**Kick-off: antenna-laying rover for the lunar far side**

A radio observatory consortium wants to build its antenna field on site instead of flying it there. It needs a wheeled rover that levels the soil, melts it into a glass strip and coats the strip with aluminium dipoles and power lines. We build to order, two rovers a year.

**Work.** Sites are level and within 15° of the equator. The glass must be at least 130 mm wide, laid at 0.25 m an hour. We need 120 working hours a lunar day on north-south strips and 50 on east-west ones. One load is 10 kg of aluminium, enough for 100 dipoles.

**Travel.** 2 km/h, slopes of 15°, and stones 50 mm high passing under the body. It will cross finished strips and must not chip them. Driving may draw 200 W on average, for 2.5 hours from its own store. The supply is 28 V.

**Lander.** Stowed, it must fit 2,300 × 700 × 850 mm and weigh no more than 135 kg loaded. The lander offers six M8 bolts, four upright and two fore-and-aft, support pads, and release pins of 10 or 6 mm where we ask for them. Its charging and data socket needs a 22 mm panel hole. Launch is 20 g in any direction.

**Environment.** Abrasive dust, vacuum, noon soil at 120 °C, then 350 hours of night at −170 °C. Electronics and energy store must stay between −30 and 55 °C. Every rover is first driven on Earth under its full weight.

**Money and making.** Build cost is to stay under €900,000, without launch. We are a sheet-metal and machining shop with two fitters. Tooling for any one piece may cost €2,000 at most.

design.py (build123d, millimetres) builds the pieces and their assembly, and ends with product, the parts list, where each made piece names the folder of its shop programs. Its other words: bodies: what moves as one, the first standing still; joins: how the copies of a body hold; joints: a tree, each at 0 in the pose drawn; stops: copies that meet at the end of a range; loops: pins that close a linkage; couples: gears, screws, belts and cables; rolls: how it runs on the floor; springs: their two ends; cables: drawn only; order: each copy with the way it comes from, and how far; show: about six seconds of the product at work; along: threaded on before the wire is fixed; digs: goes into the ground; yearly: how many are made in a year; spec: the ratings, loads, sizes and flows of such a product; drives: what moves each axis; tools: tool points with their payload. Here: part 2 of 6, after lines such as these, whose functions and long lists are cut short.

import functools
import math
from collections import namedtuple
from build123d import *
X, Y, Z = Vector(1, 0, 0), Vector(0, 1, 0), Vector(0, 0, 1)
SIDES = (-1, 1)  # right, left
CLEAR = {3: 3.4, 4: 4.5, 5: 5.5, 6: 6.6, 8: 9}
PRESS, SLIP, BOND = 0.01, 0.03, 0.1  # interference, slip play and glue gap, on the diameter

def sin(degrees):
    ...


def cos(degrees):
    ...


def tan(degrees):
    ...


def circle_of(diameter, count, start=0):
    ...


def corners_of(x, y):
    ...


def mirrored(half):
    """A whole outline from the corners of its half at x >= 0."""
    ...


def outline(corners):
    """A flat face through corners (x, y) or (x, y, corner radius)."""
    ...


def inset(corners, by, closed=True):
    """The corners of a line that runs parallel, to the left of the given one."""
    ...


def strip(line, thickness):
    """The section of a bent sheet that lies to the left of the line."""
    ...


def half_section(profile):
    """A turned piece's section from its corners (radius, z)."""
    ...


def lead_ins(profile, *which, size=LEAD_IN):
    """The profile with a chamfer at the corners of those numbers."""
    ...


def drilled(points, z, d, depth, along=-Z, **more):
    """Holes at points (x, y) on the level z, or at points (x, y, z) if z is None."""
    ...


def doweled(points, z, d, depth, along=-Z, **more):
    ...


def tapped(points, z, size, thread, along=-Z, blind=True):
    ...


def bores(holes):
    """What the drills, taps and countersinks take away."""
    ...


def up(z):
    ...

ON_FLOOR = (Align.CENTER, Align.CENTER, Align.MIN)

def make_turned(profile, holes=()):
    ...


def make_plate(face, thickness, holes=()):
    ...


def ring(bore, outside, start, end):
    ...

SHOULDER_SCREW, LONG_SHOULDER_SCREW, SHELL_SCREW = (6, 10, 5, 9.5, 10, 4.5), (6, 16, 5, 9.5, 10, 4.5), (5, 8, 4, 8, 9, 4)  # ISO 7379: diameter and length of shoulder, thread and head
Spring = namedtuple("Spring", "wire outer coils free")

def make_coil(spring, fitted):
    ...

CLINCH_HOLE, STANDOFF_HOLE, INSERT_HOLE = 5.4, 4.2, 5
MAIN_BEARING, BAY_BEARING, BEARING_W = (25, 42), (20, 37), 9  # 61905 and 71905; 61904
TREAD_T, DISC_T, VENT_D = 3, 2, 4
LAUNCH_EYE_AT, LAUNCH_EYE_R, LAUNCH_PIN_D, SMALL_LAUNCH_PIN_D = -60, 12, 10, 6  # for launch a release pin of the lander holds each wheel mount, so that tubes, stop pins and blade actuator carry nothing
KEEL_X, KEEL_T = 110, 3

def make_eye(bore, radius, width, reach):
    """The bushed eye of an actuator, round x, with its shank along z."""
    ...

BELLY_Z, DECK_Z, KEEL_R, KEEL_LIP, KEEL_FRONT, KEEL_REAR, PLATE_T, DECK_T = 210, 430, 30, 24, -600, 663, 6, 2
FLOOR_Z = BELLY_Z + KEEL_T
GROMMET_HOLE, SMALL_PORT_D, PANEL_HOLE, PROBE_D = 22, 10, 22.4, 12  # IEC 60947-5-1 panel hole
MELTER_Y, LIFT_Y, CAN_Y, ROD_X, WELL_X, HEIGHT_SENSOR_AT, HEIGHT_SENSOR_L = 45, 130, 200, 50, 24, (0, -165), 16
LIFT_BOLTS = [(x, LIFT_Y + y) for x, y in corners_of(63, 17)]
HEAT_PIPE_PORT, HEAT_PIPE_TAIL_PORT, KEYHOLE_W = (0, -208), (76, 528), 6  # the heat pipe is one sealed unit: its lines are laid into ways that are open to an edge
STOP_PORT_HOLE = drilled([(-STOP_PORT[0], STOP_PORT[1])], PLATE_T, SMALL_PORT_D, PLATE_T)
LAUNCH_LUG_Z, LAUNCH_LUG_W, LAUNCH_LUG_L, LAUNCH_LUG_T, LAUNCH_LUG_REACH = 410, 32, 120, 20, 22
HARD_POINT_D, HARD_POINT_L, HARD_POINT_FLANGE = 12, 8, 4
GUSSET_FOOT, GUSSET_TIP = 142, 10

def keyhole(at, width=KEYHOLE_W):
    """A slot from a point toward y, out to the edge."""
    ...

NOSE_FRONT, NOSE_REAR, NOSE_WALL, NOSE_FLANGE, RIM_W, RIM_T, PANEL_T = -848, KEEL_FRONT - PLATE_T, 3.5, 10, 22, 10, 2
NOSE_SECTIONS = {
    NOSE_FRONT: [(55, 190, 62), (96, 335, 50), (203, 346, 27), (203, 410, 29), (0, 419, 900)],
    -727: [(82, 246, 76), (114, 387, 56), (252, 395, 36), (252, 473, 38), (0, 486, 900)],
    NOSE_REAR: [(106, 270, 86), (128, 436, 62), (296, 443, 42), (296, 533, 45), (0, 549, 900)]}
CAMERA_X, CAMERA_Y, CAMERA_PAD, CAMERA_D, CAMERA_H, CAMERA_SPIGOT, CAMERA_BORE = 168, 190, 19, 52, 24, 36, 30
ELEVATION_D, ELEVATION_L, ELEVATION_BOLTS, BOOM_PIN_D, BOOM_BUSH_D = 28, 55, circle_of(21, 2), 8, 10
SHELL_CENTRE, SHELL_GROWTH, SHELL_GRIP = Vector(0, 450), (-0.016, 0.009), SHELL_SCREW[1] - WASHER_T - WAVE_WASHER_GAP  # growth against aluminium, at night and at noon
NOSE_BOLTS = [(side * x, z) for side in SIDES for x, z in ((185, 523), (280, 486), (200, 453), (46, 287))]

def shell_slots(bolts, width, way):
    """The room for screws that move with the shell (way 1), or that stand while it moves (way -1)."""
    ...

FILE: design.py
CAMERA_PROFILE = lead_ins([(CAMERA_BORE / 2, -12), (CAMERA_SPIGOT / 2, -12), (CAMERA_SPIGOT / 2, 0), (CAMERA_D / 2, 0), (CAMERA_D / 2, CAMERA_H - 4), (CAMERA_D / 2 - 4, CAMERA_H),
                           (CAMERA_BORE / 2, CAMERA_H)], 0, 1, 6)


def make_camera_housing():
    return make_turned(CAMERA_PROFILE)


def make_camera():
    r = (CAMERA_BORE - BOND) / 2
    return make_turned([(0, -24), (r + 2, -24), (r + 2, -12), (r, -12), (r, CAMERA_H + 2), (r - 4, CAMERA_H + 2), (r - 4, CAMERA_H), (0, CAMERA_H + 1.5)])


# ---------------------------------------------------------------- bulkheads and tail

TILT_Z, POST_BOLTS = 606, [(side * 18, y) for side in SIDES for y in (-82, -97)]
BLADE_BOLT_Z, BLADE_BOLTS = 195, corners_of(60, 40)  # four M8 on 120 x 80
TAIL_L, TAIL_WALL, TAIL_EDGE, TAIL_WELL = 76, 3, 8, 11
TAIL_SECTION = [(KEEL_X, BELLY_Z, KEEL_R), (KEEL_X, 440, 24), (265, 450, 14), (265, 524, 14), (0, 549, 900)]
TAIL_BOLTS = [(side * x, z) for side in SIDES for x, z in ((245, 487), (100, 518), (95, 248))]
STOP_BUTTON_AT, TAIL_NOTCH = (170, 487), (48, 34)
LUG_EAR = mirrored([(KEEL_X - 10, LAUNCH_LUG_Z - 60), (KEEL_X + LAUNCH_LUG_W + 4, LAUNCH_LUG_Z - 16, 8), (KEEL_X + LAUNCH_LUG_W + 4, 460)])
SPOOL_Y, SPOOL_Z, SPOOL_D, SPOOL_W, MAGAZINE_BOLTS = 542, 321, 210, 152, corners_of(94, 46)
MAGAZINE_INSIDE, MAGAZINE_ARM_T, MAGAZINE_ARM_H, MAGAZINE_PLAY = 80, 8, 60, 0.5
BLADE_SCREW_HOLES = drilled([(x, BLADE_BOLT_Z + z) for x, z in BLADE_BOLTS], PLATE_T, CLEAR[8], PLATE_T)
FRONT_POST_HOLES, REAR_POST_HOLES = (drilled([(x, TILT_Z + z) for x, z in POST_BOLTS], face, CLEAR[6], PLATE_T, way, sink=13.6) for face, way in ((0, Z), (PLATE_T, -Z)))
LINE_PORT = (-HEAT_PIPE_TAIL_PORT[0], HEAT_PIPE_TAIL_PORT[1])
TAIL_PORT_HOLES = STOP_PORT_HOLE + drilled([LINE_PORT], PLATE_T, SMALL_PORT_D, PLATE_T)
HARD_POINT_PROFILE = lead_ins([(0, -HARD_POINT_FLANGE), (9, -HARD_POINT_FLANGE), (9, 0), ((HARD_POINT_D - BOND) / 2, 0), ((HARD_POINT_D - BOND) / 2, HARD_POINT_L), (0, HARD_POINT_L)], 1, 4, size=0.3)
HARD_POINT_THREAD = tapped([(0, 0)], HARD_POINT_L, 8, HARD_POINT_L + HARD_POINT_FLANGE, blind=False)
MAGAZINE_THREADS = tapped([(x, SPOOL_Z + z) for x, z in MAGAZINE_BOLTS], PLATE_T, 5, PLATE_T, blind=False)
TAIL_THREADS = tapped(TAIL_BOLTS, PLATE_T, 4, PLATE_T, blind=False)


def make_front_bulkhead():
    with BuildSketch() as face:
        add(outline(mirrored([(76, 138, 12), (76, BELLY_Z - 4, 8), (KEEL_X + 4, BELLY_Z - 4, KEEL_R - 4), (KEEL_X + 4, 330, 60), *NOSE_SECTIONS[NOSE_REAR][1:]])))
        add(outline(LUG_EAR))
        with Locations((0, 365)):
            RectangleRounded(130, 90, 20, mode=Mode.SUBTRACT)
        add(shell_slots(NOSE_BOLTS, SHELL_SCREW[0] + 0.2, 1), mode=Mode.SUBTRACT)
    return make_plate(face.sketch, PLATE_T, BLADE_SCREW_HOLES + FRONT_POST_HOLES)


def make_rear_bulkhead():
    with BuildSketch() as face:
        add([outline(mirrored(TAIL_SECTION)), outline(LUG_EAR)])
        add(keyhole(LINE_PORT), mode=Mode.SUBTRACT)
        with Locations((0, SPOOL_Z)):  # the magazine slides out through here
            RectangleRounded(2 * MAGAZINE_INSIDE + 2, SPOOL_D + 2, 5, mode=Mode.SUBTRACT)
            Rectangle(2 * (MAGAZINE_INSIDE + MAGAZINE_ARM_T + MAGAZINE_PLAY), MAGAZINE_ARM_H + 2 * MAGAZINE_PLAY, mode=Mode.SUBTRACT)
    return make_plate(face.sketch, PLATE_T, REAR_POST_HOLES + TAIL_THREADS + MAGAZINE_THREADS + TAIL_PORT_HOLES)


def make_hard_point():  # takes an M8 release bolt of the lander, whose spigot centres in a launch lug's hole
    return make_turned(HARD_POINT_PROFILE, HARD_POINT_THREAD)


@functools.cache
def tail_shell():
    with BuildPart() as shell:
        extrude(outline(mirrored(TAIL_SECTION)), TAIL_L, Z)
        fillet(shell.faces().sort_by(Axis.Z)[-1].edges(), TAIL_EDGE)
        extrude(outline(inset(mirrored(TAIL_SECTION), TAIL_WALL)), TAIL_L - TAIL_WALL - 1, Z, mode=Mode.SUBTRACT)
        extrude(shell_slots(TAIL_BOLTS, TAIL_WELL + 2 * TAIL_WALL, -1), TAIL_L - 1, Z)  # screw wells
        extrude(up(SHELL_GRIP) * shell_slots(TAIL_BOLTS, TAIL_WELL, -1), TAIL_L, Z, mode=Mode.SUBTRACT)
        extrude(shell_slots(TAIL_BOLTS, SHELL_SCREW[0] + 0.3, -1), SHELL_GRIP, Z, mode=Mode.SUBTRACT)
        with Locations((0, SPINE_Z + TAIL_NOTCH[1] / 2 - 3, TAIL_L)):  # for the radiator's spine and lines
            Box(*TAIL_NOTCH, 12, mode=Mode.SUBTRACT)
    return shell.part


def make_right_tail():
    with BuildPart() as half:
        add(tail_shell())
        split(bisect_by=Plane.YZ, keep=Keep.TOP)
        with Locations((*STOP_BUTTON_AT, TAIL_L)):
            Cylinder(PANEL_HOLE / 2, 12, mode=Mode.SUBTRACT)
    return half.part


def make_left_tail():
    with BuildPart() as half:
        add(tail_shell())
        split(bisect_by=Plane.YZ, keep=Keep.BOTTOM)
    return half.part


def make_stop_button():  # for ground tests
    return make_turned([(0, -36), (11, -36), (11, 0), (15, 0), (15, 7), (9, 7), (9, 12), (18, 12), (18, 18), (12, 22), (0, 23)])


def make_panel_nut():
    return make_turned(ring(22, 29, 0, 5))


# The radiator lies behind the tail, where neither bay nor wings cover its sky; quartz mirrors face the Sun, and a blanket the soil and the wheels' dust.
# Under the noon Sun its 0.125 m2 shed the box's 21 W at 10 C when new, and at 43 C when age and dust have raised the absorptance from 0.08 to 0.2
RADIATOR_LINE, RADIATOR_T, FILM_T, CONDENSER_INSET, CONDENSER_W, CONDENSER_T, BLANKET_T = mirrored([(260, 750, 10), (40, 1180, 10)]), 2, 0.2, 40, 16, 6, 3
SPINE_Z, SPINE_W, SPINE_H, SPINE_END, SPINE_ARM_Y, SPINE_ARM_X, RADIATOR_SPACER_L = 432, 40, 15, 1070, 775, 110, 12
RADIATOR_Z, RADIATOR_BOLTS = SPINE_Z + SPINE_H + RADIATOR_SPACER_L, [*[(side * SPINE_ARM_X, SPINE_ARM_Y) for side in SIDES], (0, 940), (0, SPINE_END)]
RADIATOR_HOLES, SPINE_THREADS = drilled(RADIATOR_BOLTS, RADIATOR_T, CLEAR[4], RADIATOR_T), tapped(RADIATOR_BOLTS, SPINE_H, 4, SPINE_H, blind=False)


def make_radiator():
    return make_plate(outline(RADIATOR_LINE), RADIATOR_T, RADIATOR_HOLES)


def make_radiator_film():
    return make_plate(outline(inset(RADIATOR_LINE, 1)), FILM_T, drilled(RADIATOR_BOLTS, FILM_T, 10, FILM_T))


def make_condenser():
    """A flanged tube that runs round under the radiator."""
    return make_plate(outline(inset(RADIATOR_LINE, CONDENSER_INSET)) - outline(inset(RADIATOR_LINE, CONDENSER_INSET + CONDENSER_W)), CONDENSER_T)


def make_radiator_blanket():
    with BuildPart() as blanket:
        extrude(up(-BLANKET_T) * outline(RADIATOR_LINE), BLANKET_T + CONDENSER_T, Z)
        extrude(outline(inset(RADIATOR_LINE, 2 * BLANKET_T)), CONDENSER_T, Z, mode=Mode.SUBTRACT)
        with Locations((0, RADIATOR_LINE[0][1])):  # slit for the lines
            Box(12, 20, CONDENSER_T, align=ON_FLOOR, mode=Mode.SUBTRACT)
        add(bores(drilled(RADIATOR_BOLTS, 0, SPACER_D, BLANKET_T)), mode=Mode.SUBTRACT)
    return blanket.part


def make_radiator_spine():
    half, arm, edge = SPINE_W / 2, SPINE_ARM_X + 12, 12
    return make_plate(outline(mirrored([(half, KEEL_REAR + PLATE_T), (half, SPINE_ARM_Y - edge, 8), (arm, SPINE_ARM_Y - edge, 8), (arm, SPINE_ARM_Y + edge, 8), (half, SPINE_ARM_Y + edge, 8),
                                        (edge, SPINE_END + edge, 8)])), SPINE_H, SPINE_THREADS)


# ---------------------------------------------------------------- antenna

BOOM_W, BOOM_H, BOOM_L, SMALL_MOTOR_D, AZIMUTH_L, SMALL_SHAFT_D = 40, 32, 146, 22, 56, 6
DISH_Y, DISH_Z, DISH_R, DISH_RISE, DISH_T, DISH_FLAT_R, FEED_L = 196, 29, 113, 40, 1, 14, 80  # the feed's helix lies at the focus
BRACKET_W, BRACKET_START, BRACKET_POST, SHELF_T, ELEVATION_GRIP_X = 20, BOOM_L + 2, (DISH_Y - 29, DISH_Y - 18), 8, -12
BOOM_BORES = [*drilled([(0, 0)], BOOM_W / 2, BOOM_PIN_D, BOOM_W, reamed=True), *drilled([(BOOM_L, 0)], 0, SMALL_MOTOR_D, AZIMUTH_L, -X, blind=True, reamed=True)]
BOOM_GRIPS = tapped([(x, BOOM_H / 2, z) for x, z in ((0, ELEVATION_GRIP_X), (BOOM_L - 14, 0), (0, -ELEVATION_GRIP_X))], None, 4, BOOM_H / 2, -Y, blind=False)  # shaft, motor, pin
BOOM_PORT = drilled([(BOOM_L - AZIMUTH_L - 4, -BOOM_H / 2)], 0, 12, BOOM_H / 2 + 4, Y, blind=True)
BRACKET_BORE = drilled([(BRACKET_START, 0)], 0, SMALL_SHAFT_D, 17, X, blind=True, reamed=True)
BRACKET_GRIP = tapped([(BRACKET_START + 8, BRACKET_W / 2)], 0, 4, BRACKET_W / 2, -Y, blind=False)
BRACKET_THREAD, SOCKET_Z = tapped([(DISH_Y, DISH_Z)], 0, 8, SHELF_T, -Y, blind=False), DISH_Z - SHELF_T - 8
AZIMUTH_PIN_D, AZIMUTH_PIN_L, AZIMUTH_PIN_R, AZIMUTH_PIN_SEAT = 2.5, 16, 16, 6  # a pin under the bracket meets one in the boom's left side
AZIMUTH_RANGE = [90 + way * round(180 - math.degrees(math.asin(AZIMUTH_PIN_D / AZIMUTH_PIN_R))) for way in SIDES]  # the blind 18 degrees lie on the horizon to the right
BOOM_STOP_HOLE = doweled([(BOOM_L, 0)], AZIMUTH_PIN_R, AZIMUTH_PIN_D, AZIMUTH_PIN_SEAT + 3, -X, blind=True)
BRACKET_STOP_HOLE = doweled([(BRACKET_START + 3.5, -BRACKET_W / 2)], 0, AZIMUTH_PIN_D, BRACKET_W / 2, Y)
BRACKET_EYE = drilled([(BRACKET_POST[0], DISH_Z - SHELF_T)], 0, SMALL_LAUNCH_PIN_D, 8, X, blind=True, reamed=True)  # for launch a release pin of the lander holds the antenna here, off both axes
DISH_LINE = [(4.25, DISH_T), *[(r, DISH_T + DISH_RISE * (r * r - DISH_FLAT_R ** 2) / (DISH_R ** 2 - DISH_FLAT_R ** 2), bend) for r, bend in ((DISH_FLAT_R, 40), (40, 160), (65, 190), (90, 230), (DISH_R, 0))]]
FEED_STUD = SHELF_T + DISH_T
FEED_PROFILE = lead_ins([(0, -FEED_STUD - 8), (3.15, -FEED_STUD - 8), (3.15, -FEED_STUD), (4, -FEED_STUD), (4, 0), (9, 0), (9, 6), (3.5, 10), (3.5, FEED_L - 18), (5, FEED_L - 16),
                         (5, FEED_L), (0, FEED_L)], 1, 10)  # SMA socket, M8 stud, coaxial stem, radome


def make_boom():
    with BuildPart() as boom:
        with BuildSketch():
            Circle(BOOM_H / 2)
            Rectangle(BOOM_L, BOOM_H, align=(Align.MIN, Align.CENTER))
        extrude(amount=BOOM_W / 2, both=True)
        add(bores(BOOM_BORES + BOOM_GRIPS + BOOM_PORT + BOOM_STOP_HOLE), mode=Mode.SUBTRACT)
    return boom.part


def make_dish_bracket():
    half, (face, post), under = BRACKET_W / 2, BRACKET_POST, DISH_Z - SHELF_T
    with BuildPart() as bracket:
        extrude(outline([(BRACKET_START, -half), (post, -half, 8), (post, under, 6.5), (DISH_Y + 12, under), (DISH_Y + 12, DISH_Z), (face, DISH_Z, 4), (face, half, 6.5),
                         (BRACKET_START, half)]), half, Z, both=True)
        add(bores(BRACKET_BORE + BRACKET_GRIP + BRACKET_THREAD + BRACKET_STOP_HOLE + BRACKET_EYE), mode=Mode.SUBTRACT)
    return bracket.part


def make_antenna_dish():
    with BuildPart() as dish:
        revolve(Plane.XZ * strip(DISH_LINE[::-1], DISH_T), Axis.Z)
    return dish.part


def make_feed():
    return make_turned(FEED_PROFILE)


# ---------------------------------------------------------------- blade

BLADE_X, BLADE_APEX, SWEEP, BLADE_T, BLADE_R = 285, -797, 21, 3, 260
BLADE_TOP, BLADE_FOOT = Vector(0, 211), Vector(83, 36.2)  # forward, up
BLADE_SLOTS, BLADE_SLOT_W, BLADE_SLOT_Z = 4, 9, (54, 180)
SILL_Z, SILL_H, SILL_T, SILL_FACE, EDGE_H, EDGE_T, EDGE_BEVEL, EDGE_LAND = 21.5, 25, 10, 84, 28, 6, 45, 3
END_PLATE_T, ARM_X, MOUNT_T, WEB_T, WEB_TOP = 4, 35, 10, 4, SILL_Z + SILL_H / 2
_chord = BLADE_FOOT - BLADE_TOP
BLADE_CENTRE = (BLADE_TOP + BLADE_FOOT) / 2 + Z.cross(_chord).normalized() * math.sqrt(BLADE_R ** 2 - _chord.length ** 2 / 4)
SILL_L = (BLADE_X - 0.3) / cos(SWEEP)
EDGE_BOLTS = [(k * 110, 0) for k in (-1, 0, 1)]
SILL_HOLES = tapped(EDGE_BOLTS, SILL_T, 5, SILL_T, blind=False)
EDGE_HOLES = drilled([(x - (SILL_T + EDGE_T) / 2 * tan(SWEEP), y) for x, y in EDGE_BOLTS], EDGE_T, CLEAR[5], EDGE_T, sink=11.4)
MOUNT_THREADS = tapped(BLADE_BOLTS, MOUNT_T, 8, MOUNT_T, blind=False)


def blade_y(x, forward):
    return BLADE_APEX + abs(x) * tan(SWEEP) - forward / cos(SWEEP)


def blade_curve(x, z, behind=0):
    """The point (y, z) of the mould board's face, or of a surface so far behind it."""
    return blade_y(x, BLADE_CENTRE.X - math.sqrt((BLADE_R + behind) ** 2 - (z - BLADE_CENTRE.Y) ** 2)), z


BOARD_PLANE = Plane((0, BLADE_APEX, 0), (sin(SWEEP), -cos(SWEEP), 0), (-cos(SWEEP), -sin(SWEEP), 0))


@functools.cache
def board_face():
    """The left mould board's working face."""
    middle = BLADE_CENTRE + ((BLADE_TOP + BLADE_FOOT) / 2 - BLADE_CENTRE).normalized() * BLADE_R
    arc = BOARD_PLANE.offset(60) * Edge.make_three_point_arc(BLADE_TOP, middle, BLADE_FOOT)
    with BuildPart() as keep:
        with BuildSketch(Plane.XZ):
            with Locations((1.1, 0)):
                Rectangle(BLADE_X - 1.15, 300, align=Align.MIN)
            with Locations(*[(BLADE_X * (k + 1) / (BLADE_SLOTS + 1), sum(BLADE_SLOT_Z) / 2) for k in range(BLADE_SLOTS)]):
                SlotOverall(BLADE_SLOT_Z[1] - BLADE_SLOT_Z[0], BLADE_SLOT_W, rotation=90, mode=Mode.SUBTRACT)
        extrude(amount=1000)
    face = (Face.extrude(arc, BOARD_PLANE.z_dir * -450) & keep.part).faces()[0]
    return face if face.normal_at().Y > 0 else -face


def make_left_board():
    with BuildPart() as board:
        thicken(board_face(), BLADE_T)
    return board.part


def make_right_board():
    with BuildPart() as board:
        add(mirror(make_left_board(), Plane.YZ, mode=Mode.PRIVATE))
    return board.part


def mitred_bar(thickness):
    """Seen along its height, a bar whose ends lean with the sweep."""
    lean = thickness / 2 * tan(SWEEP)
    return Plane.XZ * outline([(-SILL_L / 2 - lean, 0), (SILL_L / 2 - lean, 0), (SILL_L / 2 + lean, thickness), (-SILL_L / 2 + lean, thickness)])


def make_sill():
    with BuildPart() as sill:
        extrude(mitred_bar(SILL_T), SILL_H / 2, Y, both=True)
        add(bores(SILL_HOLES), mode=Mode.SUBTRACT)
    return sill.part


def make_cutting_edge():  # bevelled on both sides, so that it serves left and right
    with BuildPart() as edge:
        extrude(mitred_bar(EDGE_T), EDGE_H / 2, Y, both=True)
        section = mirrored([(EDGE_H / 2, 0), (EDGE_H / 2, EDGE_LAND), (EDGE_H / 2 - (EDGE_T - EDGE_LAND) / tan(EDGE_BEVEL), EDGE_T)])
        extrude(Plane.YZ * outline(section), SILL_L, X, both=True, mode=Mode.INTERSECT)
        add(bores(EDGE_HOLES), mode=Mode.SUBTRACT)
    return edge.part


def make_end_plate():
    toe, top = blade_y(BLADE_X, SILL_FACE + EDGE_T + 1), blade_curve(BLADE_X, BLADE_TOP.Y, -2)
    with BuildSketch() as face:
        with BuildLine():
            front = ThreePointArc(top, blade_curve(BLADE_X, 120, -2), (toe, 34))
            Polyline(front @ 1, (toe, 8), (-605, 8), (-605, 44))
            back = ThreePointArc((-605, 44), (-657, 122), (top[0] + 10, top[1]))
            Line(back @ 1, top)
        make_face()
    return make_plate(face.sketch, END_PLATE_T)


def make_push_arm():
    heel = NOSE_REAR - MOUNT_T
    with BuildSketch() as face:
        with BuildLine():
            front = ThreePointArc(*[blade_curve(ARM_X + PLATE_T, z, BLADE_T + 0.2) for z in (200, 130, 46)])
            Polyline(front @ 1, ((front @ 1).X, WEB_TOP), (blade_y(ARM_X, 6), WEB_TOP), (heel, GUSSET_FOOT), (heel, 248), (heel - 30, 248), (heel - 110, 200), front @ 0)
        make_face()
        add(outline([(-790, 98, 10), (-640, 158, 6), (-640, 205, 8), (-700, 180, 20), (-748, 180, 10)]), mode=Mode.SUBTRACT)
    return make_plate(face.sketch, PLATE_T)


def make_sill_web():  # carries a blow on the blade's corner past the slots to the push arms
    x, front = BLADE_X - 0.1, SILL_FACE - SILL_T - 0.1
    return make_plate(outline(mirrored([(0, blade_y(0, front)), (x, blade_y(x, front)), (x, blade_y(x, 20)), (0, blade_y(0, -20), 40)])), WEB_T)


def make_blade_mount():
    return make_plate(outline([(x, y, 12) for x, y in mirrored([(76, -57), (76, 57)])]), MOUNT_T, MOUNT_THREADS)


# ---------------------------------------------------------------- bay: x across it, z toward the Sun, from the tilt axis

TILT, TILT_RANGE, BAY_Y = 34, 35, 38
BAY = Pos(0, BAY_Y, TILT_Z) * Rot(0, -TILT, 0)
WING_L, WING_W, HINGE_X, HINGE_Z = 1200, 260, 260, 78
DROOP, MOST_DROOP, WING_SHUT = {-1: 9, 1: 3}, 9, 175  # degrees from the bay's plane: each wing as it stands, fully open, and shut over the gables
BAY_X, BAY_FRONT, BAY_REAR, BAY_WALL_H, BAY_T, END_WALL_T, GABLE_H, LOBE_R, EAR_R, BAY_BEND = 256, -WING_L / 2 - 1, 500, 68, 2, 8, 84, 32, 11, 8
ROW_PITCH, COLUMN_PITCH, ROWS, COLUMNS = 122, 142, 4, 7
ROWS_X, COLUMNS_Y = ([(k - (count - 1) / 2) * pitch for k in range(count)] for count, pitch in ((ROWS, ROW_PITCH), (COLUMNS, COLUMN_PITCH)))
DISHES, NECK_HOLE = [(x, y) for x in ROWS_X for y in COLUMNS_Y], 26
COVER_X, COVER_FLANGE_X, COVER_FRONT, COVER_REAR, COVER_DEPTH, COVER_T = 225, BAY_X - BAY_BEND, -560, 460, 52, 1.5
COVER_BOLTS = [(side * 238, y) for side in SIDES for y in (-500, -200, 100, 400)]
COVER_HOLES = drilled(COVER_BOLTS, -COVER_T, CLEAR[4], COVER_T, Z)
TRAY_CLINCH_HOLES = drilled(COVER_BOLTS, BAY_T, CLINCH_HOLE, BAY_T)
COMBINER, COMBINER_Y, DUMP_D, BAY_PORT_Y = (64, 100, 44), COLUMN_PITCH / 2, 20, -COLUMN_PITCH / 2
COMBINER_BOLTS, TRUNKS_Y = [(0, COMBINER_Y + way * 35) for way in SIDES], [COMBINER_Y + way * 22 for way in SIDES]
COMBINER_HOLES = drilled(COMBINER_BOLTS, BAY_T, CLEAR[4], BAY_T)
COMBINER_THREADS = drilled(COMBINER_BOLTS, 0, 4, 8)
SUN_SENSOR_AT, SUN_SENSOR, TRAY_PORT_Y = (150, -530), (36, 30, 14), -515
TRAY_PORT_HOLE = drilled([(0, TRAY_PORT_Y)], BAY_T, GROMMET_HOLE, BAY_T)
HINGE_PIN_D, HINGE_BUSH_D, EYE_R, RIB_T, DRIVE_HEX, DRIVE_EYE_R, DRIVE_RIB_T = 6, 8, 8, 8, 10, 9.5, 12
WORM_Z, WORM_OUT, WORM_BOX_END, WING_MOTOR_END, WING_MOTOR_L, MOTOR_CLAMP_T = HINGE_Z - 18, 13, 224, 73, 50, 12
WORM_BOLTS = [(232, 44), (245, 44)]
CLAMP_BOLTS = [(WING_MOTOR_END - MOTOR_CLAMP_T / 2, WORM_Z - drop) for drop in (20, 30)]
BAY_TRUNNION_BOLTS, BAY_PILOT_D = circle_of(38, 4, 45), 16
BAY_PILOT_HOLE = drilled([(0, 0)], END_WALL_T, BAY_PILOT_D, END_WALL_T, reamed=True)
FRONT_WALL_THREADS, REAR_FLANGE_HOLES = tapped(BAY_TRUNNION_BOLTS, END_WALL_T, 5, END_WALL_T, blind=False), drilled(BAY_TRUNNION_BOLTS, 0, CLEAR[5], END_WALL_T, Z)

STOP_BAR_Z, STOP_BAR_H, STOP_BAR_T, STOP_BAR_L = 18, 16, 14, ROW_PITCH + 26
STOP_BAR_HOLES = drilled([(x, STOP_BAR_Z) for x in ROWS_X], 0, CLEAR[5], END_WALL_T, Z)
EAR_HOLES = drilled([(side * HINGE_X, HINGE_Z) for side in SIDES], END_WALL_T, HINGE_BUSH_D, END_WALL_T, reamed=True)
BAY_LOCK_HOLES = drilled([(side * 232, 22) for side in SIDES], 0, HARD_POINT_D, END_WALL_T, Z)  # two struts of the lander hold the bay for launch, and spare its pedestals
WING_DRIVE_HOLES = drilled([(side * x, z) for side in SIDES for x, z in WORM_BOLTS + CLAMP_BOLTS], END_WALL_T, CLEAR[4], END_WALL_T)
WING_MOTOR_PLUG, WORM_PLUG = (36, WORM_Z), (238, 58)
WING_CABLE_HOLES = drilled([(side * x, z) for side in SIDES for x, z in (WING_MOTOR_PLUG, WORM_PLUG)], END_WALL_T, 8, END_WALL_T)
LUG_HOLE = drilled([(0, 0)], RIB_T, HINGE_BUSH_D, RIB_T, reamed=True)


def make_tray():
    with BuildPart() as tray:
        line = [(-BAY_X, BAY_WALL_H), (-BAY_X, 0, BAY_BEND), (BAY_X, 0, BAY_BEND), (BAY_X, BAY_WALL_H)]
        extrude(Plane.XZ.offset(-BAY_FRONT) * strip(line, BAY_T), BAY_REAR - BAY_FRONT, Y)
        with BuildSketch():
            with Locations(*DISHES):
                Circle(NECK_HOLE / 2)
            with Locations((0, COMBINER_Y)):
                Circle(DUMP_D / 2 + 0.5)
            with Locations((0, BAY_FRONT)):  # room for the front pedestal
                RectangleRounded(100, 110, 10)
        extrude(amount=BAY_T, mode=Mode.SUBTRACT)
        add(bores(TRAY_CLINCH_HOLES + COMBINER_HOLES + TRAY_PORT_HOLE), mode=Mode.SUBTRACT)
    return tray.part


def end_wall_face():
    with BuildSketch() as face:
        add(outline(mirrored([(BAY_X, 0, BAY_BEND), (BAY_X, BAY_WALL_H + 2), (0, GABLE_H, 900)])))
        Circle(LOBE_R)
        with Locations(*[(side * HINGE_X, HINGE_Z) for side in SIDES]):
            Circle(EAR_R)
        for side in SIDES:
            add(outline([(side * x, z) for x, z in ((BAY_X - 2, 48), (HINGE_X + 7, HINGE_Z - 8), (HINGE_X - 7, HINGE_Z + 8), (BAY_X - 26, BAY_WALL_H))]))
    return face.sketch


def make_front_wall():
    passes = drilled([(side * HINGE_X, HINGE_Z) for side in SIDES], END_WALL_T, DRIVE_HEX + 2.5, END_WALL_T)
    return make_plate(end_wall_face(), END_WALL_T, BAY_PILOT_HOLE + FRONT_WALL_THREADS + WING_DRIVE_HOLES + WING_CABLE_HOLES + passes)


def make_rear_wall():
    return make_plate(end_wall_face(), END_WALL_T, BAY_PILOT_HOLE + REAR_FLANGE_HOLES + STOP_BAR_HOLES + EAR_HOLES + BAY_LOCK_HOLES)


def make_hinge_lug():
    wall = BAY_X - HINGE_X
    with BuildSketch() as face:
        Circle(EYE_R)
        add(outline([(wall, 0), (wall, -40), (wall + 6, -40), (EYE_R - 0.5, -2)]))
    return make_plate(face.sketch, RIB_T, LUG_HOLE)


def make_fibre_cover():
    bend = 2 * COVER_T
    line = [(-COVER_FLANGE_X, -COVER_T), (-COVER_X, -COVER_T, COVER_T), (-COVER_X, -COVER_DEPTH, bend), (COVER_X, -COVER_DEPTH, bend), (COVER_X, -COVER_T, COVER_T), (COVER_FLANGE_X, -COVER_T)]
    with BuildPart() as cover:
        extrude(Plane.XZ.offset(-COVER_FRONT) * strip(line, COVER_T), COVER_REAR - COVER_FRONT, Y)
        add(bores(COVER_HOLES + COVER_PORT_HOLES), mode=Mode.SUBTRACT)
    return cover.part


COVER_PORT_HOLES = drilled([(0, y) for y in (*TRUNKS_Y, BAY_PORT_Y)], -COVER_DEPTH, GROMMET_HOLE, COVER_T, Z)


def make_combiner():
    """Its shutter is a mirror: shut, it throws the light back to the sky through the window in the bay's floor."""
    with BuildPart() as combiner:
        with Locations((0, COMBINER_Y)):
            Box(*COMBINER, align=(Align.CENTER, Align.CENTER, Align.MAX))
            Cylinder(DUMP_D / 2, 2 * BAY_T, align=ON_FLOOR)
        add(bores(COMBINER_THREADS), mode=Mode.SUBTRACT)
    return combiner.part


def make_block(length, width, height, holes=()):
    return make_plate(outline([(x, y, 3) for x, y in mirrored([(length / 2, -width / 2), (length / 2, width / 2)])]), height, holes)


# Concentrator: a Cassegrain pair that throws a 2.3 mm image of the Sun into the light cone at its vertex, from within 0.2 degrees of its axis.
MIRROR_R, MIRROR_RIM_R, FOCAL_LENGTH, VERTEX_Z, RIM_Z, STUB_D, STUB_L, FIBRE_D, FERRULE_D, FERRULE_Z, CONE_D = 59, 60, 52, 4, 13, 10, 17, 5, 6.5, 2, (2.6, 4)
FOOT_Z, NECK_D, NECK_L = 10, 16, 15  # the necks keep the rims off the bay's floor at full pitch
STUB_END = -NECK_L - STUB_L
STRUT_D, STRUT_R, STRUT_ANGLE, STRUT_BEND, HEAD_Z, HEAD_D, HEAD_H, HEAD_HOLE_Z, HEAD_HOLE_L = 3, 56, 135, 6, 47, 23, 9, 5.5, 6


def paraboloid(r):
    return r, VERTEX_Z + r * r / 4 / FOCAL_LENGTH


def hyperboloid(r):
    """The secondary's face, over its own vertex; its foci are the paraboloid's focus and vertex."""
    c = FOCAL_LENGTH / 2
    a = HEAD_Z - VERTEX_Z - c
    return r, a * (math.sqrt(1 + r * r / (c * c - a * a)) - 1)


def arcs_on(curve, *radii):
    return [[curve(r) for r in (a, (a + b) / 2, b)] for a, b in zip(radii, radii[1:])]


MIRROR_ARCS, HEAD_ARCS = arcs_on(paraboloid, MIRROR_R, 52, 45, 38, 31, 23, 14, FERRULE_D / 2), arcs_on(hyperboloid, 0, 3, 5.5, 7.5, 9.5, HEAD_D / 2)
MIRROR_TOP = paraboloid(MIRROR_R)[1]
MIRROR_BACK = lead_ins([(FERRULE_D / 2, FERRULE_Z), (FIBRE_D / 2, FERRULE_Z), (FIBRE_D / 2, STUB_END), (STUB_D / 2, STUB_END), (STUB_D / 2, -NECK_L - 1.5), (STUB_D / 2 - 0.75, -NECK_L - 1.5),
                        (STUB_D / 2 - 0.75, -NECK_L), (NECK_D / 2, -NECK_L), (NECK_D / 2, 0), (15, 0), (38, 7), (STRUT_R - 4, RIM_Z), (MIRROR_RIM_R, RIM_Z), (MIRROR_RIM_R, MIRROR_TOP)], 3)
STRUT_HOLE = drilled([(STRUT_R, 0)], RIM_Z, STRUT_D + BOND, MIRROR_TOP - RIM_Z, Z)
STRUT_LINE = [(STRUT_R, RIM_Z), (STRUT_R, MIRROR_TOP + 9), (17, HEAD_Z + HEAD_HOLE_Z), (HEAD_D / 2 - HEAD_HOLE_L, HEAD_Z + HEAD_HOLE_Z)]
HEAD_BACK = [(HEAD_D / 2, HEAD_H - 1), (HEAD_D / 2 - 1, HEAD_H), (0, HEAD_H)]
HEAD_HOLE = drilled([(HEAD_D / 2, 0)], HEAD_HOLE_Z, STRUT_D + BOND, HEAD_HOLE_L, -X, blind=True)


def make_mirror(arcs, back, holes):
    with BuildPart() as piece:
        with BuildSketch(Plane.XZ):
            with BuildLine():
                Polyline(arcs[-1][-1], *back, arcs[0][0])
                for arc in arcs:
                    ThreePointArc(*arc)
            make_face()
        revolve(axis=Axis.Z)
        add(bores(holes), mode=Mode.SUBTRACT)
    return piece.part


def make_concentrator():
    return make_mirror(MIRROR_ARCS, MIRROR_BACK, STRUT_HOLE)


def make_ferrule():
    shank, head = (FIBRE_D - BOND) / 2, (FERRULE_D - BOND) / 2
    return make_turned([(CONE_D[0] / 2, STUB_END), (shank, STUB_END), (shank, FERRULE_Z), (head, FERRULE_Z), (head, VERTEX_Z), (CONE_D[1] / 2, VERTEX_Z)])


def make_strut():
    with BuildPart() as strut:
        with BuildLine(Plane.XZ) as path:
            FilletPolyline(*STRUT_LINE, radius=STRUT_BEND)
        with BuildSketch(Plane((STRUT_R, 0, STRUT_LINE[0][1]))):
            Circle(STRUT_D / 2)
        sweep(path=path.line)
    return strut.part


def make_secondary_mirror():
    return make_mirror(HEAD_ARCS, HEAD_BACK, HEAD_HOLE)


# ---------------------------------------------------------------- dish beams
# Each four dishes stand on a beam under the floor, which their weight on Earth bends by 0.05 degree. One tie bar, of the rails' alloy, pitches all seven; the polished cover
# screens it from the soil, so it stays within 2 K of them. A spring on each lever, stronger than the dishes' weight, keeps every pin on one flank.

BEAM_W, BEAM_H, RAIL_X, RAIL_T, RAIL_H, RAIL_END, DISH_RANGE, DISH_LEVER, TIE_H = 20, 10, 208, RIB_T, 20, 445, 17, 30, 16
BEAM_X, BEAM_Z = RAIL_X + RAIL_T + 0.5 - SHOULDER_SCREW[1], FOOT_Z - NECK_L - BEAM_H / 2
TIE_Z, TIE_PIN_Y, TIE_EYE_Y, DISH_ACTUATOR_L, DISH_EYE_W, DISH_ROD_D = BEAM_Z - DISH_LEVER, COLUMNS_Y[0] - 28, COVER_REAR + 12, 90, 9, 5
ANCHOR_Y, TIE_ENDS, DISH_STROKE = TIE_PIN_Y - DISH_ACTUATOR_L, (TIE_PIN_Y - TIE_H / 2, TIE_EYE_Y + TIE_H / 2), round(DISH_LEVER * sin(DISH_RANGE), 1)
BEAM_HOLES = drilled([(x, 0) for x in ROWS_X], BEAM_H / 2, STUB_D + 0.2, BEAM_H)
BEAM_THREADS = [h for side in SIDES for h in tapped([(side * BEAM_X, 0)], 0, 5, 11.5, X * -side)]
DISH_LEVER_THREAD = tapped([(0, -DISH_LEVER)], RIB_T, 5, RIB_T, blind=False)
RAIL_HOLES, TIE_HOLES = (drilled([(y, z) for y in COLUMNS_Y], RAIL_T, HINGE_BUSH_D, RAIL_T, reamed=True) for z in (BEAM_Z, TIE_Z))
ANCHOR_THREAD, TIE_THREAD = (tapped([(y, TIE_Z)], RAIL_T, 5, RAIL_T, blind=False) for y in (ANCHOR_Y, TIE_PIN_Y))
TIE_EYE = drilled([(TIE_EYE_Y, TIE_Z)], RAIL_T, SMALL_LAUNCH_PIN_D, RAIL_T, reamed=True)  # for launch a release pin of the lander holds the dishes here, behind the cover
DISH_MOTOR = (24, 22, 68)
DISH_SPRING, DISH_SPRING_X, SPRING_PIN_D, LEVER_PIN_L, RAIL_PIN_L, LEVER_PIN_DROP, RAIL_PIN_AT = Spring(0.7, 6, 30, 31), 193, 3, 16, 25, 20, Vector(-46, -15)  # 7 N
DISH_SPRING_L = (RAIL_PIN_AT - Vector(0, BEAM_Z - LEVER_PIN_DROP)).length - SPRING_PIN_D
LEVER_PIN_HOLE, RAIL_PIN_HOLES = drilled([(0, -LEVER_PIN_DROP)], RIB_T, SPRING_PIN_D, RIB_T), drilled([(y + RAIL_PIN_AT.X, RAIL_PIN_AT.Y) for y in COLUMNS_Y], RAIL_T, SPRING_PIN_D, RAIL_T)


def make_dish_beam():
    with BuildPart() as beam:
        Box(2 * BEAM_X, BEAM_W, BEAM_H)
        add(bores(BEAM_HOLES + BEAM_THREADS), mode=Mode.SUBTRACT)
    return beam.part


def make_dish_lever():
    return make_plate(outline(mirrored([(7, -DISH_LEVER - 8, 6), (BEAM_W / 2 - 1, -BEAM_H / 2)])), RIB_T, DISH_LEVER_THREAD + LEVER_PIN_HOLE)


def make_dish_spring():
    return make_coil(DISH_SPRING, DISH_SPRING_L)


def make_dish_rail():
    """Its ear anchors the actuator."""
    ear = TIE_Z - TIE_H / 2
    return make_plate(outline([(ANCHOR_Y - 9, 0), (ANCHOR_Y - 9, ear, 6), (ANCHOR_Y + 9, ear, 6), (ANCHOR_Y + 27, -RAIL_H, 6), (RAIL_END, -RAIL_H, 4), (RAIL_END, 0)]), RAIL_T,
                      RAIL_HOLES + ANCHOR_THREAD + RAIL_PIN_HOLES)


def make_tie_bar():
    start, end = TIE_ENDS
    return make_plate(outline([(start, TIE_Z - TIE_H / 2), (end, TIE_Z - TIE_H / 2), (end, TIE_Z + TIE_H / 2), (start, TIE_Z + TIE_H / 2)]), RAIL_T, TIE_HOLES + TIE_THREAD + TIE_EYE)


def make_dish_actuator():
    with BuildPart() as case:
        add(make_eye(HINGE_PIN_D, 6, DISH_EYE_W, DISH_ACTUATOR_L - 19))
        with Locations((-DISH_MOTOR[0] / 2 - 3, -4, 7)):
            Box(*DISH_MOTOR[:2], DISH_MOTOR[2] - 4, align=ON_FLOOR)
        revolve(half_section(ring(0, DISH_ROD_D, 30, DISH_ACTUATOR_L)), Axis.Z, mode=Mode.SUBTRACT)
    return case.part


# ---------------------------------------------------------------- tilt bearings and drive
# The bay hangs between a floating bearing in front and the output bearing of a sealed strain wave actuator behind.

BAY_FLANGE_D, BAY_FLANGE_T, BAY_PILOT_L, BAY_COLLAR_END, BAY_CLIP_D, BAY_CLIP_T = 50, 7, 7, 17, 19, 1.2  # DIN 471 20
PEDESTAL_T, PEDESTAL_R, PEDESTAL_BORE, PEDESTAL_FOOT, CAP_BOLTS, CAP_T = 14, 28, 33, 105, circle_of(46, 4), 7
TILT_MOTOR_D, TILT_MOTOR_L, TILT_FLANGE_D, TILT_FLANGE_T, TILT_PILOT_D, TILT_BOLTS, TILT_GAP = 62, 70, 80, 6, 56, circle_of(70, 4, 45), 4
BAY_JOURNAL_R, BAY_CLIP_Z = (BAY_BEARING[0] + PRESS) / 2, BAY_COLLAR_END + BEARING_W
BAY_TRUNNION_PROFILE = lead_ins([
    (0, -BAY_PILOT_L), ((BAY_PILOT_D - SLIP) / 2, -BAY_PILOT_L), ((BAY_PILOT_D - SLIP) / 2, 0), (BAY_FLANGE_D / 2, 0), (BAY_FLANGE_D / 2, BAY_FLANGE_T), (12.5, BAY_FLANGE_T), (12.5, BAY_COLLAR_END),
    (BAY_JOURNAL_R, BAY_COLLAR_END), (BAY_JOURNAL_R, BAY_CLIP_Z), (BAY_CLIP_D / 2, BAY_CLIP_Z), (BAY_CLIP_D / 2, BAY_CLIP_Z + 1.3), (BAY_JOURNAL_R, BAY_CLIP_Z + 1.3),
    (BAY_JOURNAL_R, BAY_CLIP_Z + 3.5), (0, BAY_CLIP_Z + 3.5)], 1, 3, 4, 12)
BAY_TRUNNION_HOLES = drilled(BAY_TRUNNION_BOLTS, BAY_FLANGE_T, CLEAR[5], BAY_FLANGE_T)
FRONT_PEDESTAL_T, FLOATING_SEAT = 16, 12.5  # the front bearing slides in its seat as bay and hull warm unequally
CAP_PROFILE = lead_ins([(PEDESTAL_BORE / 2, 0), (PEDESTAL_R - 1, 0), (PEDESTAL_R - 1, CAP_T), (0, CAP_T), (0, CAP_T - 2), (PEDESTAL_BORE / 2, CAP_T - 2)], 2)
CAP_HOLES, CAP_THREADS = drilled(CAP_BOLTS, CAP_T, CLEAR[3], CAP_T), tapped(CAP_BOLTS, FRONT_PEDESTAL_T, 3, 7)
PEDESTALS_Y = [BAY_Y + BAY_FRONT + BAY_CLIP_Z - PEDESTAL_T, BAY_Y + BAY_REAR + END_WALL_T + TILT_GAP]
FRONT_POST_L, REAR_POST_L, POST_H = PEDESTALS_Y[0] - KEEL_FRONT, KEEL_REAR - PEDESTALS_Y[1] - PEDESTAL_T, 31
TILT_HUB_L = PEDESTAL_T + TILT_GAP
TILT_THREADS, TILT_SCREW_HOLES = tapped(TILT_BOLTS, PEDESTAL_T, 4, PEDESTAL_T, blind=False), drilled(TILT_BOLTS, -TILT_FLANGE_T, CLEAR[4], TILT_FLANGE_T, Z)
TILT_HUB_THREADS = drilled(BAY_TRUNNION_BOLTS, TILT_HUB_L, 5, 11)
STOP_BAR_THREADS = tapped([(way * ROW_PITCH / 2, 0) for way in SIDES], STOP_BAR_T, 5, STOP_BAR_T, blind=False)


def make_bay_trunnion():
    return make_turned(BAY_TRUNNION_PROFILE, BAY_TRUNNION_HOLES)


def pedestal_holes(thickness):
    return drilled(POST_BOLTS, thickness, CLEAR[6], thickness)


DRIVE_PEDESTAL_HOLES = pedestal_holes(PEDESTAL_T) + TILT_THREADS


def make_front_pedestal():
    with BuildPart() as pedestal:
        with BuildSketch():
            Circle(PEDESTAL_R)
            Rectangle(2 * PEDESTAL_R, PEDESTAL_FOOT, align=(Align.CENTER, Align.MAX))
        extrude(amount=FRONT_PEDESTAL_T)
        with Locations(up(FRONT_PEDESTAL_T)):
            CounterBoreHole(PEDESTAL_BORE / 2, BAY_BEARING[1] / 2, FLOATING_SEAT)
        add(bores(pedestal_holes(FRONT_PEDESTAL_T) + CAP_THREADS), mode=Mode.SUBTRACT)
    return pedestal.part


def make_drive_pedestal():
    """The bay's stop bars land on its shoulders."""
    neck, tip = (Vector(reach, STOP_BAR_Z - STOP_BAR_H / 2).rotate(Axis.Z, -TILT_RANGE) for reach in (25, 80))
    with BuildSketch() as face:
        Circle(TILT_FLANGE_D / 2 + 2)
        add(outline(mirrored([(PEDESTAL_R, -PEDESTAL_FOOT), (PEDESTAL_R + 2, -70, 20), (tip.X, tip.Y - 12, 6), (tip.X, tip.Y), (neck.X, neck.Y)])))
        Circle(TILT_PILOT_D / 2, mode=Mode.SUBTRACT)
    return make_plate(face.sketch, PEDESTAL_T, DRIVE_PEDESTAL_HOLES)


def make_stop_bar():
    return make_plate(outline(mirrored([(STOP_BAR_L / 2, -STOP_BAR_H / 2), (STOP_BAR_L / 2, STOP_BAR_H / 2)])), STOP_BAR_T, STOP_BAR_THREADS)


def make_bearing_cap():
    return make_turned(CAP_PROFILE, CAP_HOLES)


def post_threads(length):
    return [*tapped(POST_BOLTS, length, 6, 13), *tapped(POST_BOLTS, 0, 6, 13, Z)]


def make_post(length):
    return make_plate(outline(mirrored([(PEDESTAL_R, -PEDESTAL_FOOT), (PEDESTAL_R, POST_H - PEDESTAL_FOOT)])), length, post_threads(length))


def make_front_post():
    return make_post(FRONT_POST_L)


def make_rear_post():
    return make_post(REAR_POST_L)


def make_tilt_motor():
    body, flange, pilot, bore = TILT_MOTOR_D / 2, TILT_FLANGE_D / 2, TILT_PILOT_D / 2 - 0.15, BAY_FLANGE_D / 2 + 0.05
    return make_turned(lead_ins([(0, -TILT_MOTOR_L), (body, -TILT_MOTOR_L), (body, -TILT_FLANGE_T), (flange, -TILT_FLANGE_T), (flange, 0), (pilot, 0), (pilot, PEDESTAL_T - 2),
                                 (bore, PEDESTAL_T - 2), (bore, 0), (0, 0)], 1, 6, size=1), TILT_SCREW_HOLES)


def make_tilt_hub():
    pilot = (BAY_PILOT_D - SLIP) / 2
    return make_turned(lead_ins([(0, 0), (BAY_FLANGE_D / 2, 0), (BAY_FLANGE_D / 2, TILT_HUB_L), (pilot, TILT_HUB_L), (pilot, TILT_HUB_L + BAY_PILOT_L), (0, TILT_HUB_L + BAY_PILOT_L)], 4),
                       TILT_HUB_THREADS)


# ---------------------------------------------------------------- wings: x outward from the hinge

SKIN_Z, SKIN_T, SKIN_START, LIP_Z, RIB_Z, HINGE_RIB_Z, HEEL_W = -6, 2, 10, -46, -34, -29, 38  # the ribs over the wheels are shallower
SPAR, SPAR_WALL, SPAR_X = 20, 1.5, 22
WING_PLAY = 4  # at both end walls: the middle hinge alone holds the wing endwise, so it can grow in the Sun
UNDER_SKIN, DRIVE_RIB_Y, REAR_RIB_Y = SKIN_Z - SKIN_T, BAY_FRONT + WING_PLAY, BAY_REAR - 1 - WING_PLAY - RIB_T
SPAR_L = (REAR_RIB_Y - DRIVE_RIB_Y - DRIVE_RIB_T - RIB_T) / 2
MIDDLE_RIB_Y = REAR_RIB_Y - SPAR_L - RIB_T
STRING_L, STRING_W, STRING_GAP, CELL_GAP, CELL_T, CELL_CROP = 163, 118, 8, 4, 0.8, 6
STRINGS = [(SKIN_START + 3 + STRING_W / 2 + i * (STRING_W + STRING_GAP), j * (STRING_L + STRING_GAP)) for i in range(2) for j in range(-3, 4)]
RIB_THREAD = tapped([(0, 0)], RIB_T, 5, RIB_T, blind=False)
LATCH_W, LATCH_L, LATCH_T, LATCH_REACH, LATCH_Y = 34, 36, 3, 26, 90
RIB_GRIP = tapped([(0, DRIVE_EYE_R)], DRIVE_RIB_T / 2, 3, DRIVE_EYE_R - 2, -Y, blind=False)
HEX_PIN_L = DRIVE_RIB_T + WING_PLAY + END_WALL_T + 2 * WORM_OUT
WING_SHAFT_D, WING_SHAFT_L, WING_SHAFT_BORE = 12, WORM_BOX_END - WING_MOTOR_END - 4, 14
WING_SHAFT_PROFILE = lead_ins(ring(0, WING_SHAFT_D, 0, WING_SHAFT_L), 1, 2)
WING_SHAFT_BORES = [*drilled([(0, 0)], WING_SHAFT_L, SMALL_SHAFT_D, WING_SHAFT_BORE, blind=True, reamed=True), *drilled([(0, 0)], 0, SMALL_SHAFT_D, WING_SHAFT_BORE, Z, blind=True, reamed=True)]
WING_SHAFT_GRIPS = tapped([(0, WING_SHAFT_D / 2, z) for z in (4, 10, WING_SHAFT_L - 10, WING_SHAFT_L - 4)], None, 3, WING_SHAFT_D / 2, -Y, blind=False)
CLAMP_R, CLAMP_FOOT, CLAMP_FOOT_T, WORM_WHEEL_R, WORM_WHEEL_W, WORM_L, HEX_PLAY = 14, 36, 9, 14.9, 10, 42, 0.12
CLAMP_THREADS = tapped([(WORM_OUT, z - WORM_Z) for _, z in CLAMP_BOLTS], 0, 4, CLAMP_FOOT_T, -X, blind=False)
WORM_THREADS = drilled([(x - HINGE_X, z - HINGE_Z) for x, z in WORM_BOLTS], WORM_OUT, 4, 2 * WORM_OUT)


def make_wing_skin():
    with BuildPart() as skin:
        extrude(Plane.XZ * strip([(WING_W, LIP_Z), (WING_W, SKIN_Z, 2 * SKIN_T), (SKIN_START, SKIN_Z)], SKIN_T), WING_L / 2, Y, both=True)
    return skin.part


RIB_TIP = WING_W - SKIN_T
RIB_EYE = drilled([(RIB_TIP - HEEL_W / 2, RIB_Z)], RIB_T, LAUNCH_PIN_D, RIB_T, reamed=True)  # for launch release pins of the lander hold each shut wing by its ribs' heels


def rib_line(low):
    return [(8, low, 4), (RIB_TIP - HEEL_W, low, 2), (RIB_TIP - HEEL_W, LIP_Z, 2), (RIB_TIP, LIP_Z), (RIB_TIP, UNDER_SKIN, 3), (SKIN_START - 1, UNDER_SKIN)]


def make_end_rib():
    return make_plate(outline(rib_line(RIB_Z)), RIB_T)


def rib_face(eye, low):
    with BuildSketch() as face:
        add(outline([(-4.5, -3), *rib_line(low), (7, 3)]))
        Circle(eye)
    return face.sketch


def spar_vent(thickness):
    return drilled([(SPAR_X, UNDER_SKIN - SPAR / 2)], thickness, VENT_D, thickness)


def make_wing_rib():
    return make_plate(rib_face(EYE_R, HINGE_RIB_Z), RIB_T, RIB_THREAD + RIB_EYE + spar_vent(RIB_T))


def make_drive_rib():
    with BuildSketch() as face:
        add(rib_face(DRIVE_EYE_R, RIB_Z))
        RegularPolygon((DRIVE_HEX + HEX_PLAY) / 2, 6, major_radius=False, mode=Mode.SUBTRACT)
    return make_plate(face.sketch, DRIVE_RIB_T, RIB_GRIP + spar_vent(DRIVE_RIB_T))


def make_box_tube(width, height, wall, length):
    with BuildSketch() as face:
        RectangleRounded(width, height, 2 * wall)
        RectangleRounded(width - 2 * wall, height - 2 * wall, wall, mode=Mode.SUBTRACT)
    return make_plate(face.sketch, length)


def make_spar():
    return make_box_tube(SPAR, SPAR, SPAR_WALL, SPAR_L)


def make_latch_tab():  # lies over the other wing's lip when both are shut, and the lander's launch latch takes it
    return make_block(LATCH_L, LATCH_W, LATCH_T, drilled([(LATCH_L / 2 - 9, 0)], LATCH_T, 6, LATCH_T))


def make_cell_string():
    across_pitch, along_pitch = (STRING_W + CELL_GAP) / 4, (STRING_L + CELL_GAP) / 2
    with BuildSketch() as face:
        with GridLocations(across_pitch, along_pitch, 4, 2):
            Rectangle(across_pitch - CELL_GAP, along_pitch - CELL_GAP)
        chamfer([v for v in face.vertices() if v.X % across_pitch > across_pitch / 2], CELL_CROP)  # the wafer's edge crops two corners of each cell
        with GridLocations(1, along_pitch, 1, 2):  # interconnects
            Rectangle(STRING_W - 10, 8)
        with Locations((1.4 * across_pitch, 0)):
            Rectangle(5, 10)
    return make_plate(face.sketch, CELL_T)


def make_hex_pin():
    with BuildSketch() as face:
        RegularPolygon(DRIVE_HEX / 2, 6, major_radius=False)
    return make_plate(face.sketch, HEX_PIN_L)


def make_wing_shaft():
    return make_turned(WING_SHAFT_PROFILE, WING_SHAFT_BORES + WING_SHAFT_GRIPS)


def make_motor_clamp():
    with BuildPart() as clamp:
        with BuildSketch():
            add(outline([(WORM_OUT, -CLAMP_FOOT), (WORM_OUT, CLAMP_R), (-CLAMP_R, CLAMP_R, CLAMP_R - 0.5), (-CLAMP_R, -CLAMP_R, CLAMP_R - 0.5),
                         (WORM_OUT - CLAMP_FOOT_T, -CLAMP_R, 3.5), (WORM_OUT - CLAMP_FOOT_T, -CLAMP_FOOT)]))
            Circle((SMALL_MOTOR_D + BOND) / 2, mode=Mode.SUBTRACT)
        extrude(amount=MOTOR_CLAMP_T / 2, both=True)
        add(bores(CLAMP_THREADS), mode=Mode.SUBTRACT)
    return clamp.part


def make_worm_box():
    inlet, worm = WORM_BOX_END - HINGE_X, WORM_Z - HINGE_Z
    with BuildPart() as box:
        with BuildSketch():
            Circle(17)
            add(outline([(inlet, worm + 10, 2), (inlet, worm - 21, 3), (-9, worm - 21, 3), (10, worm - 8, 6), (10, worm + 10)]))
            Circle(8.05, mode=Mode.SUBTRACT)
        extrude(amount=WORM_OUT, both=True)
        Cylinder(WORM_WHEEL_R + 0.2, WORM_WHEEL_W + 0.1, mode=Mode.SUBTRACT)
        add(bores(WORM_THREADS + drilled([(inlet, worm)], 0, SMALL_SHAFT_D + 0.1, WORM_L, X)), mode=Mode.SUBTRACT)
    return box.part


def make_worm_output():
    with BuildPart() as wheel:
        Cylinder(8, 2 * WORM_OUT)
        Cylinder(WORM_WHEEL_R, WORM_WHEEL_W)
        with BuildSketch():
            RegularPolygon((DRIVE_HEX + HEX_PLAY) / 2, 6, major_radius=False)
        extrude(amount=WORM_OUT, both=True, mode=Mode.SUBTRACT)
    return wheel.part


# ---------------------------------------------------------------- tool lift
# The lead screw drives the rods both ways; yoke, guide and drawbar are all aluminium, so the rods stay parallel. The sled hangs on two rollers of the drawbar, in upright slots, and is free
# to rise, pitch and roll: at work the lift sinks half a slot further, two springs press the sled on the soil with 25 N, and it lies flat whatever the hull's pitch. Raised, three posts seat it on the belly.

LIFT, ROD_D, ROD_BUSH_D, ROD_BUSH_L, COLLAR_D, CARRIAGE_Z, CARRIAGE_T = 118, 16, 18, 20, 24, 178, 6
GUIDE_W, GUIDE_D, GUIDE_H, GUIDE_WEB, NEMA_W, NEMA_L, NEMA_BOLTS, NEMA_PILOT = 142, 50, 62, 8, 42, 48, corners_of(15.5, 15.5), 22  # NEMA 17
GUIDE_TUNNEL, COLLAR_L, WIPER_D, WIPER_T = NEMA_W + 6, 14, 22, 4
YOKE_Z, YOKE_T, LEAD_SCREW_D, LEAD_SCREW_L, LEAD_NUT_BOLTS = FLOOR_Z + GUIDE_H + COLLAR_L + LIFT, 10, 8, 152, circle_of(22, 2)
DRAWBAR_X, DRAWBAR_W, DRAWBAR_H, DRAWBAR_TOP, ROLLER_Z, FLOAT, SLED_PITCH = 100, 30, 25, -20, -28, 12, 6  # heights from the carriage's underside
SLED_SPRING, SLED_SPRINGS, SPRING_POCKET_D, SPRING_POCKET_DEPTH = Spring(0.9, 10, 9, 40), [(side * 91, 0) for side in SIDES], 10.5, 8
ROD_L, DRAWBAR_Z = YOKE_Z - CARRIAGE_Z - DRAWBAR_TOP, DRAWBAR_TOP - DRAWBAR_H
RODS = [(side * ROD_X, 0) for side in SIDES]
GUIDE_BORES = drilled(RODS, GUIDE_H, ROD_BUSH_D, GUIDE_H, reamed=True)
GUIDE_MOTOR_HOLES = drilled(NEMA_BOLTS, GUIDE_H, CLEAR[3], GUIDE_WEB)
GUIDE_PILOT = drilled([(0, 0)], GUIDE_H, NEMA_PILOT + BOND, GUIDE_WEB)
GUIDE_THREADS = tapped([(x, y - LIFT_Y) for x, y in LIFT_BOLTS], 0, 5, 12, Z)
NEMA_THREADS, ROTOR_D, ROTOR_Z = drilled(NEMA_BOLTS, 0, 3, 5), 22, (-36, -12)
ROD_PROFILE = lead_ins(ring(0, ROD_D, 0, ROD_L), 1, 2)
ROD_THREADS = [*tapped([(0, 0)], ROD_L, 6, 14), *tapped([(0, 0)], 0, 6, 14, Z)]
COLLAR_PROFILE = lead_ins(ring(ROD_D + BOND, COLLAR_D, 0, COLLAR_L), 1, 2)
YOKE_HOLES, YOKE_NUT_HOLES = drilled(RODS, YOKE_T, CLEAR[6], YOKE_T), drilled(LEAD_NUT_BOLTS, YOKE_T, CLEAR[3], YOKE_T)
LEAD_NUT_THREADS = drilled(LEAD_NUT_BOLTS, 0, 3, 8)
ROD_SCREW_HOLES = drilled(RODS, 0, CLEAR[6], DRAWBAR_H, Z)
ROLLER_THREADS = [h for side in SIDES for h in tapped([(side * DRAWBAR_X, 0)], ROLLER_Z - DRAWBAR_Z, 5, 11.5, X * -side)]
STOW_POSTS, STOW_POST_D, STOW_POST_L = [(0, -20), *[(side * 72, 215) for side in SIDES]], 12, BELLY_Z - CARRIAGE_Z - CARRIAGE_T
STOW_POST_PROFILE, STOW_POST_THREAD = lead_ins(ring(0, STOW_POST_D, 0, STOW_POST_L), 1, 2), tapped([(0, 0)], 0, 4, 12, Z)


def make_lift_guide():
    with BuildPart() as guide:
        Box(GUIDE_W, GUIDE_D, GUIDE_H, align=ON_FLOOR)
        Box(GUIDE_TUNNEL, GUIDE_D, GUIDE_H - GUIDE_WEB, align=ON_FLOOR, mode=Mode.SUBTRACT)
        add(bores(GUIDE_BORES + GUIDE_MOTOR_HOLES + GUIDE_PILOT + GUIDE_THREADS + drilled(RODS, 0, WIPER_D, WIPER_T, Z)), mode=Mode.SUBTRACT)
    return guide.part


def make_lift_motor():
    with BuildPart() as case:
        with BuildSketch() as face:
            Rectangle(NEMA_W, NEMA_W)
            chamfer(face.vertices(), 4)
        extrude(amount=-NEMA_L)
        Cylinder(NEMA_PILOT / 2, 2, align=ON_FLOOR)
        revolve(half_section(ring(0, ROTOR_D + 0.4, ROTOR_Z[0] - 0.05, ROTOR_Z[1] + 0.05)), Axis.Z, mode=Mode.SUBTRACT)
        add(bores(NEMA_THREADS + drilled([(0, 0)], 2, LEAD_SCREW_D + 0.1, 22)), mode=Mode.SUBTRACT)
    return case.part


def make_lead_screw():
    return make_turned([*ring(0, ROTOR_D, *ROTOR_Z)[:3], (LEAD_SCREW_D / 2, ROTOR_Z[1]), (LEAD_SCREW_D / 2, LEAD_SCREW_L), (0, LEAD_SCREW_L)])


def make_lead_nut():
    bore = LEAD_SCREW_D / 2 + 0.05
    return make_turned([(bore, -8), (15, -8), (15, 0), (5.1, 0), (5.1, YOKE_T), (bore, YOKE_T)], LEAD_NUT_THREADS)


def make_guide_rod():
    return make_turned(ROD_PROFILE, ROD_THREADS)


def make_drawbar():
    with BuildPart() as bar:
        Box(2 * DRAWBAR_X, DRAWBAR_W, DRAWBAR_H, align=ON_FLOOR)
        add(bores(ROD_SCREW_HOLES + ROLLER_THREADS + drilled(SLED_SPRINGS, 0, SPRING_POCKET_D, SPRING_POCKET_DEPTH, Z)), mode=Mode.SUBTRACT)
    return bar.part
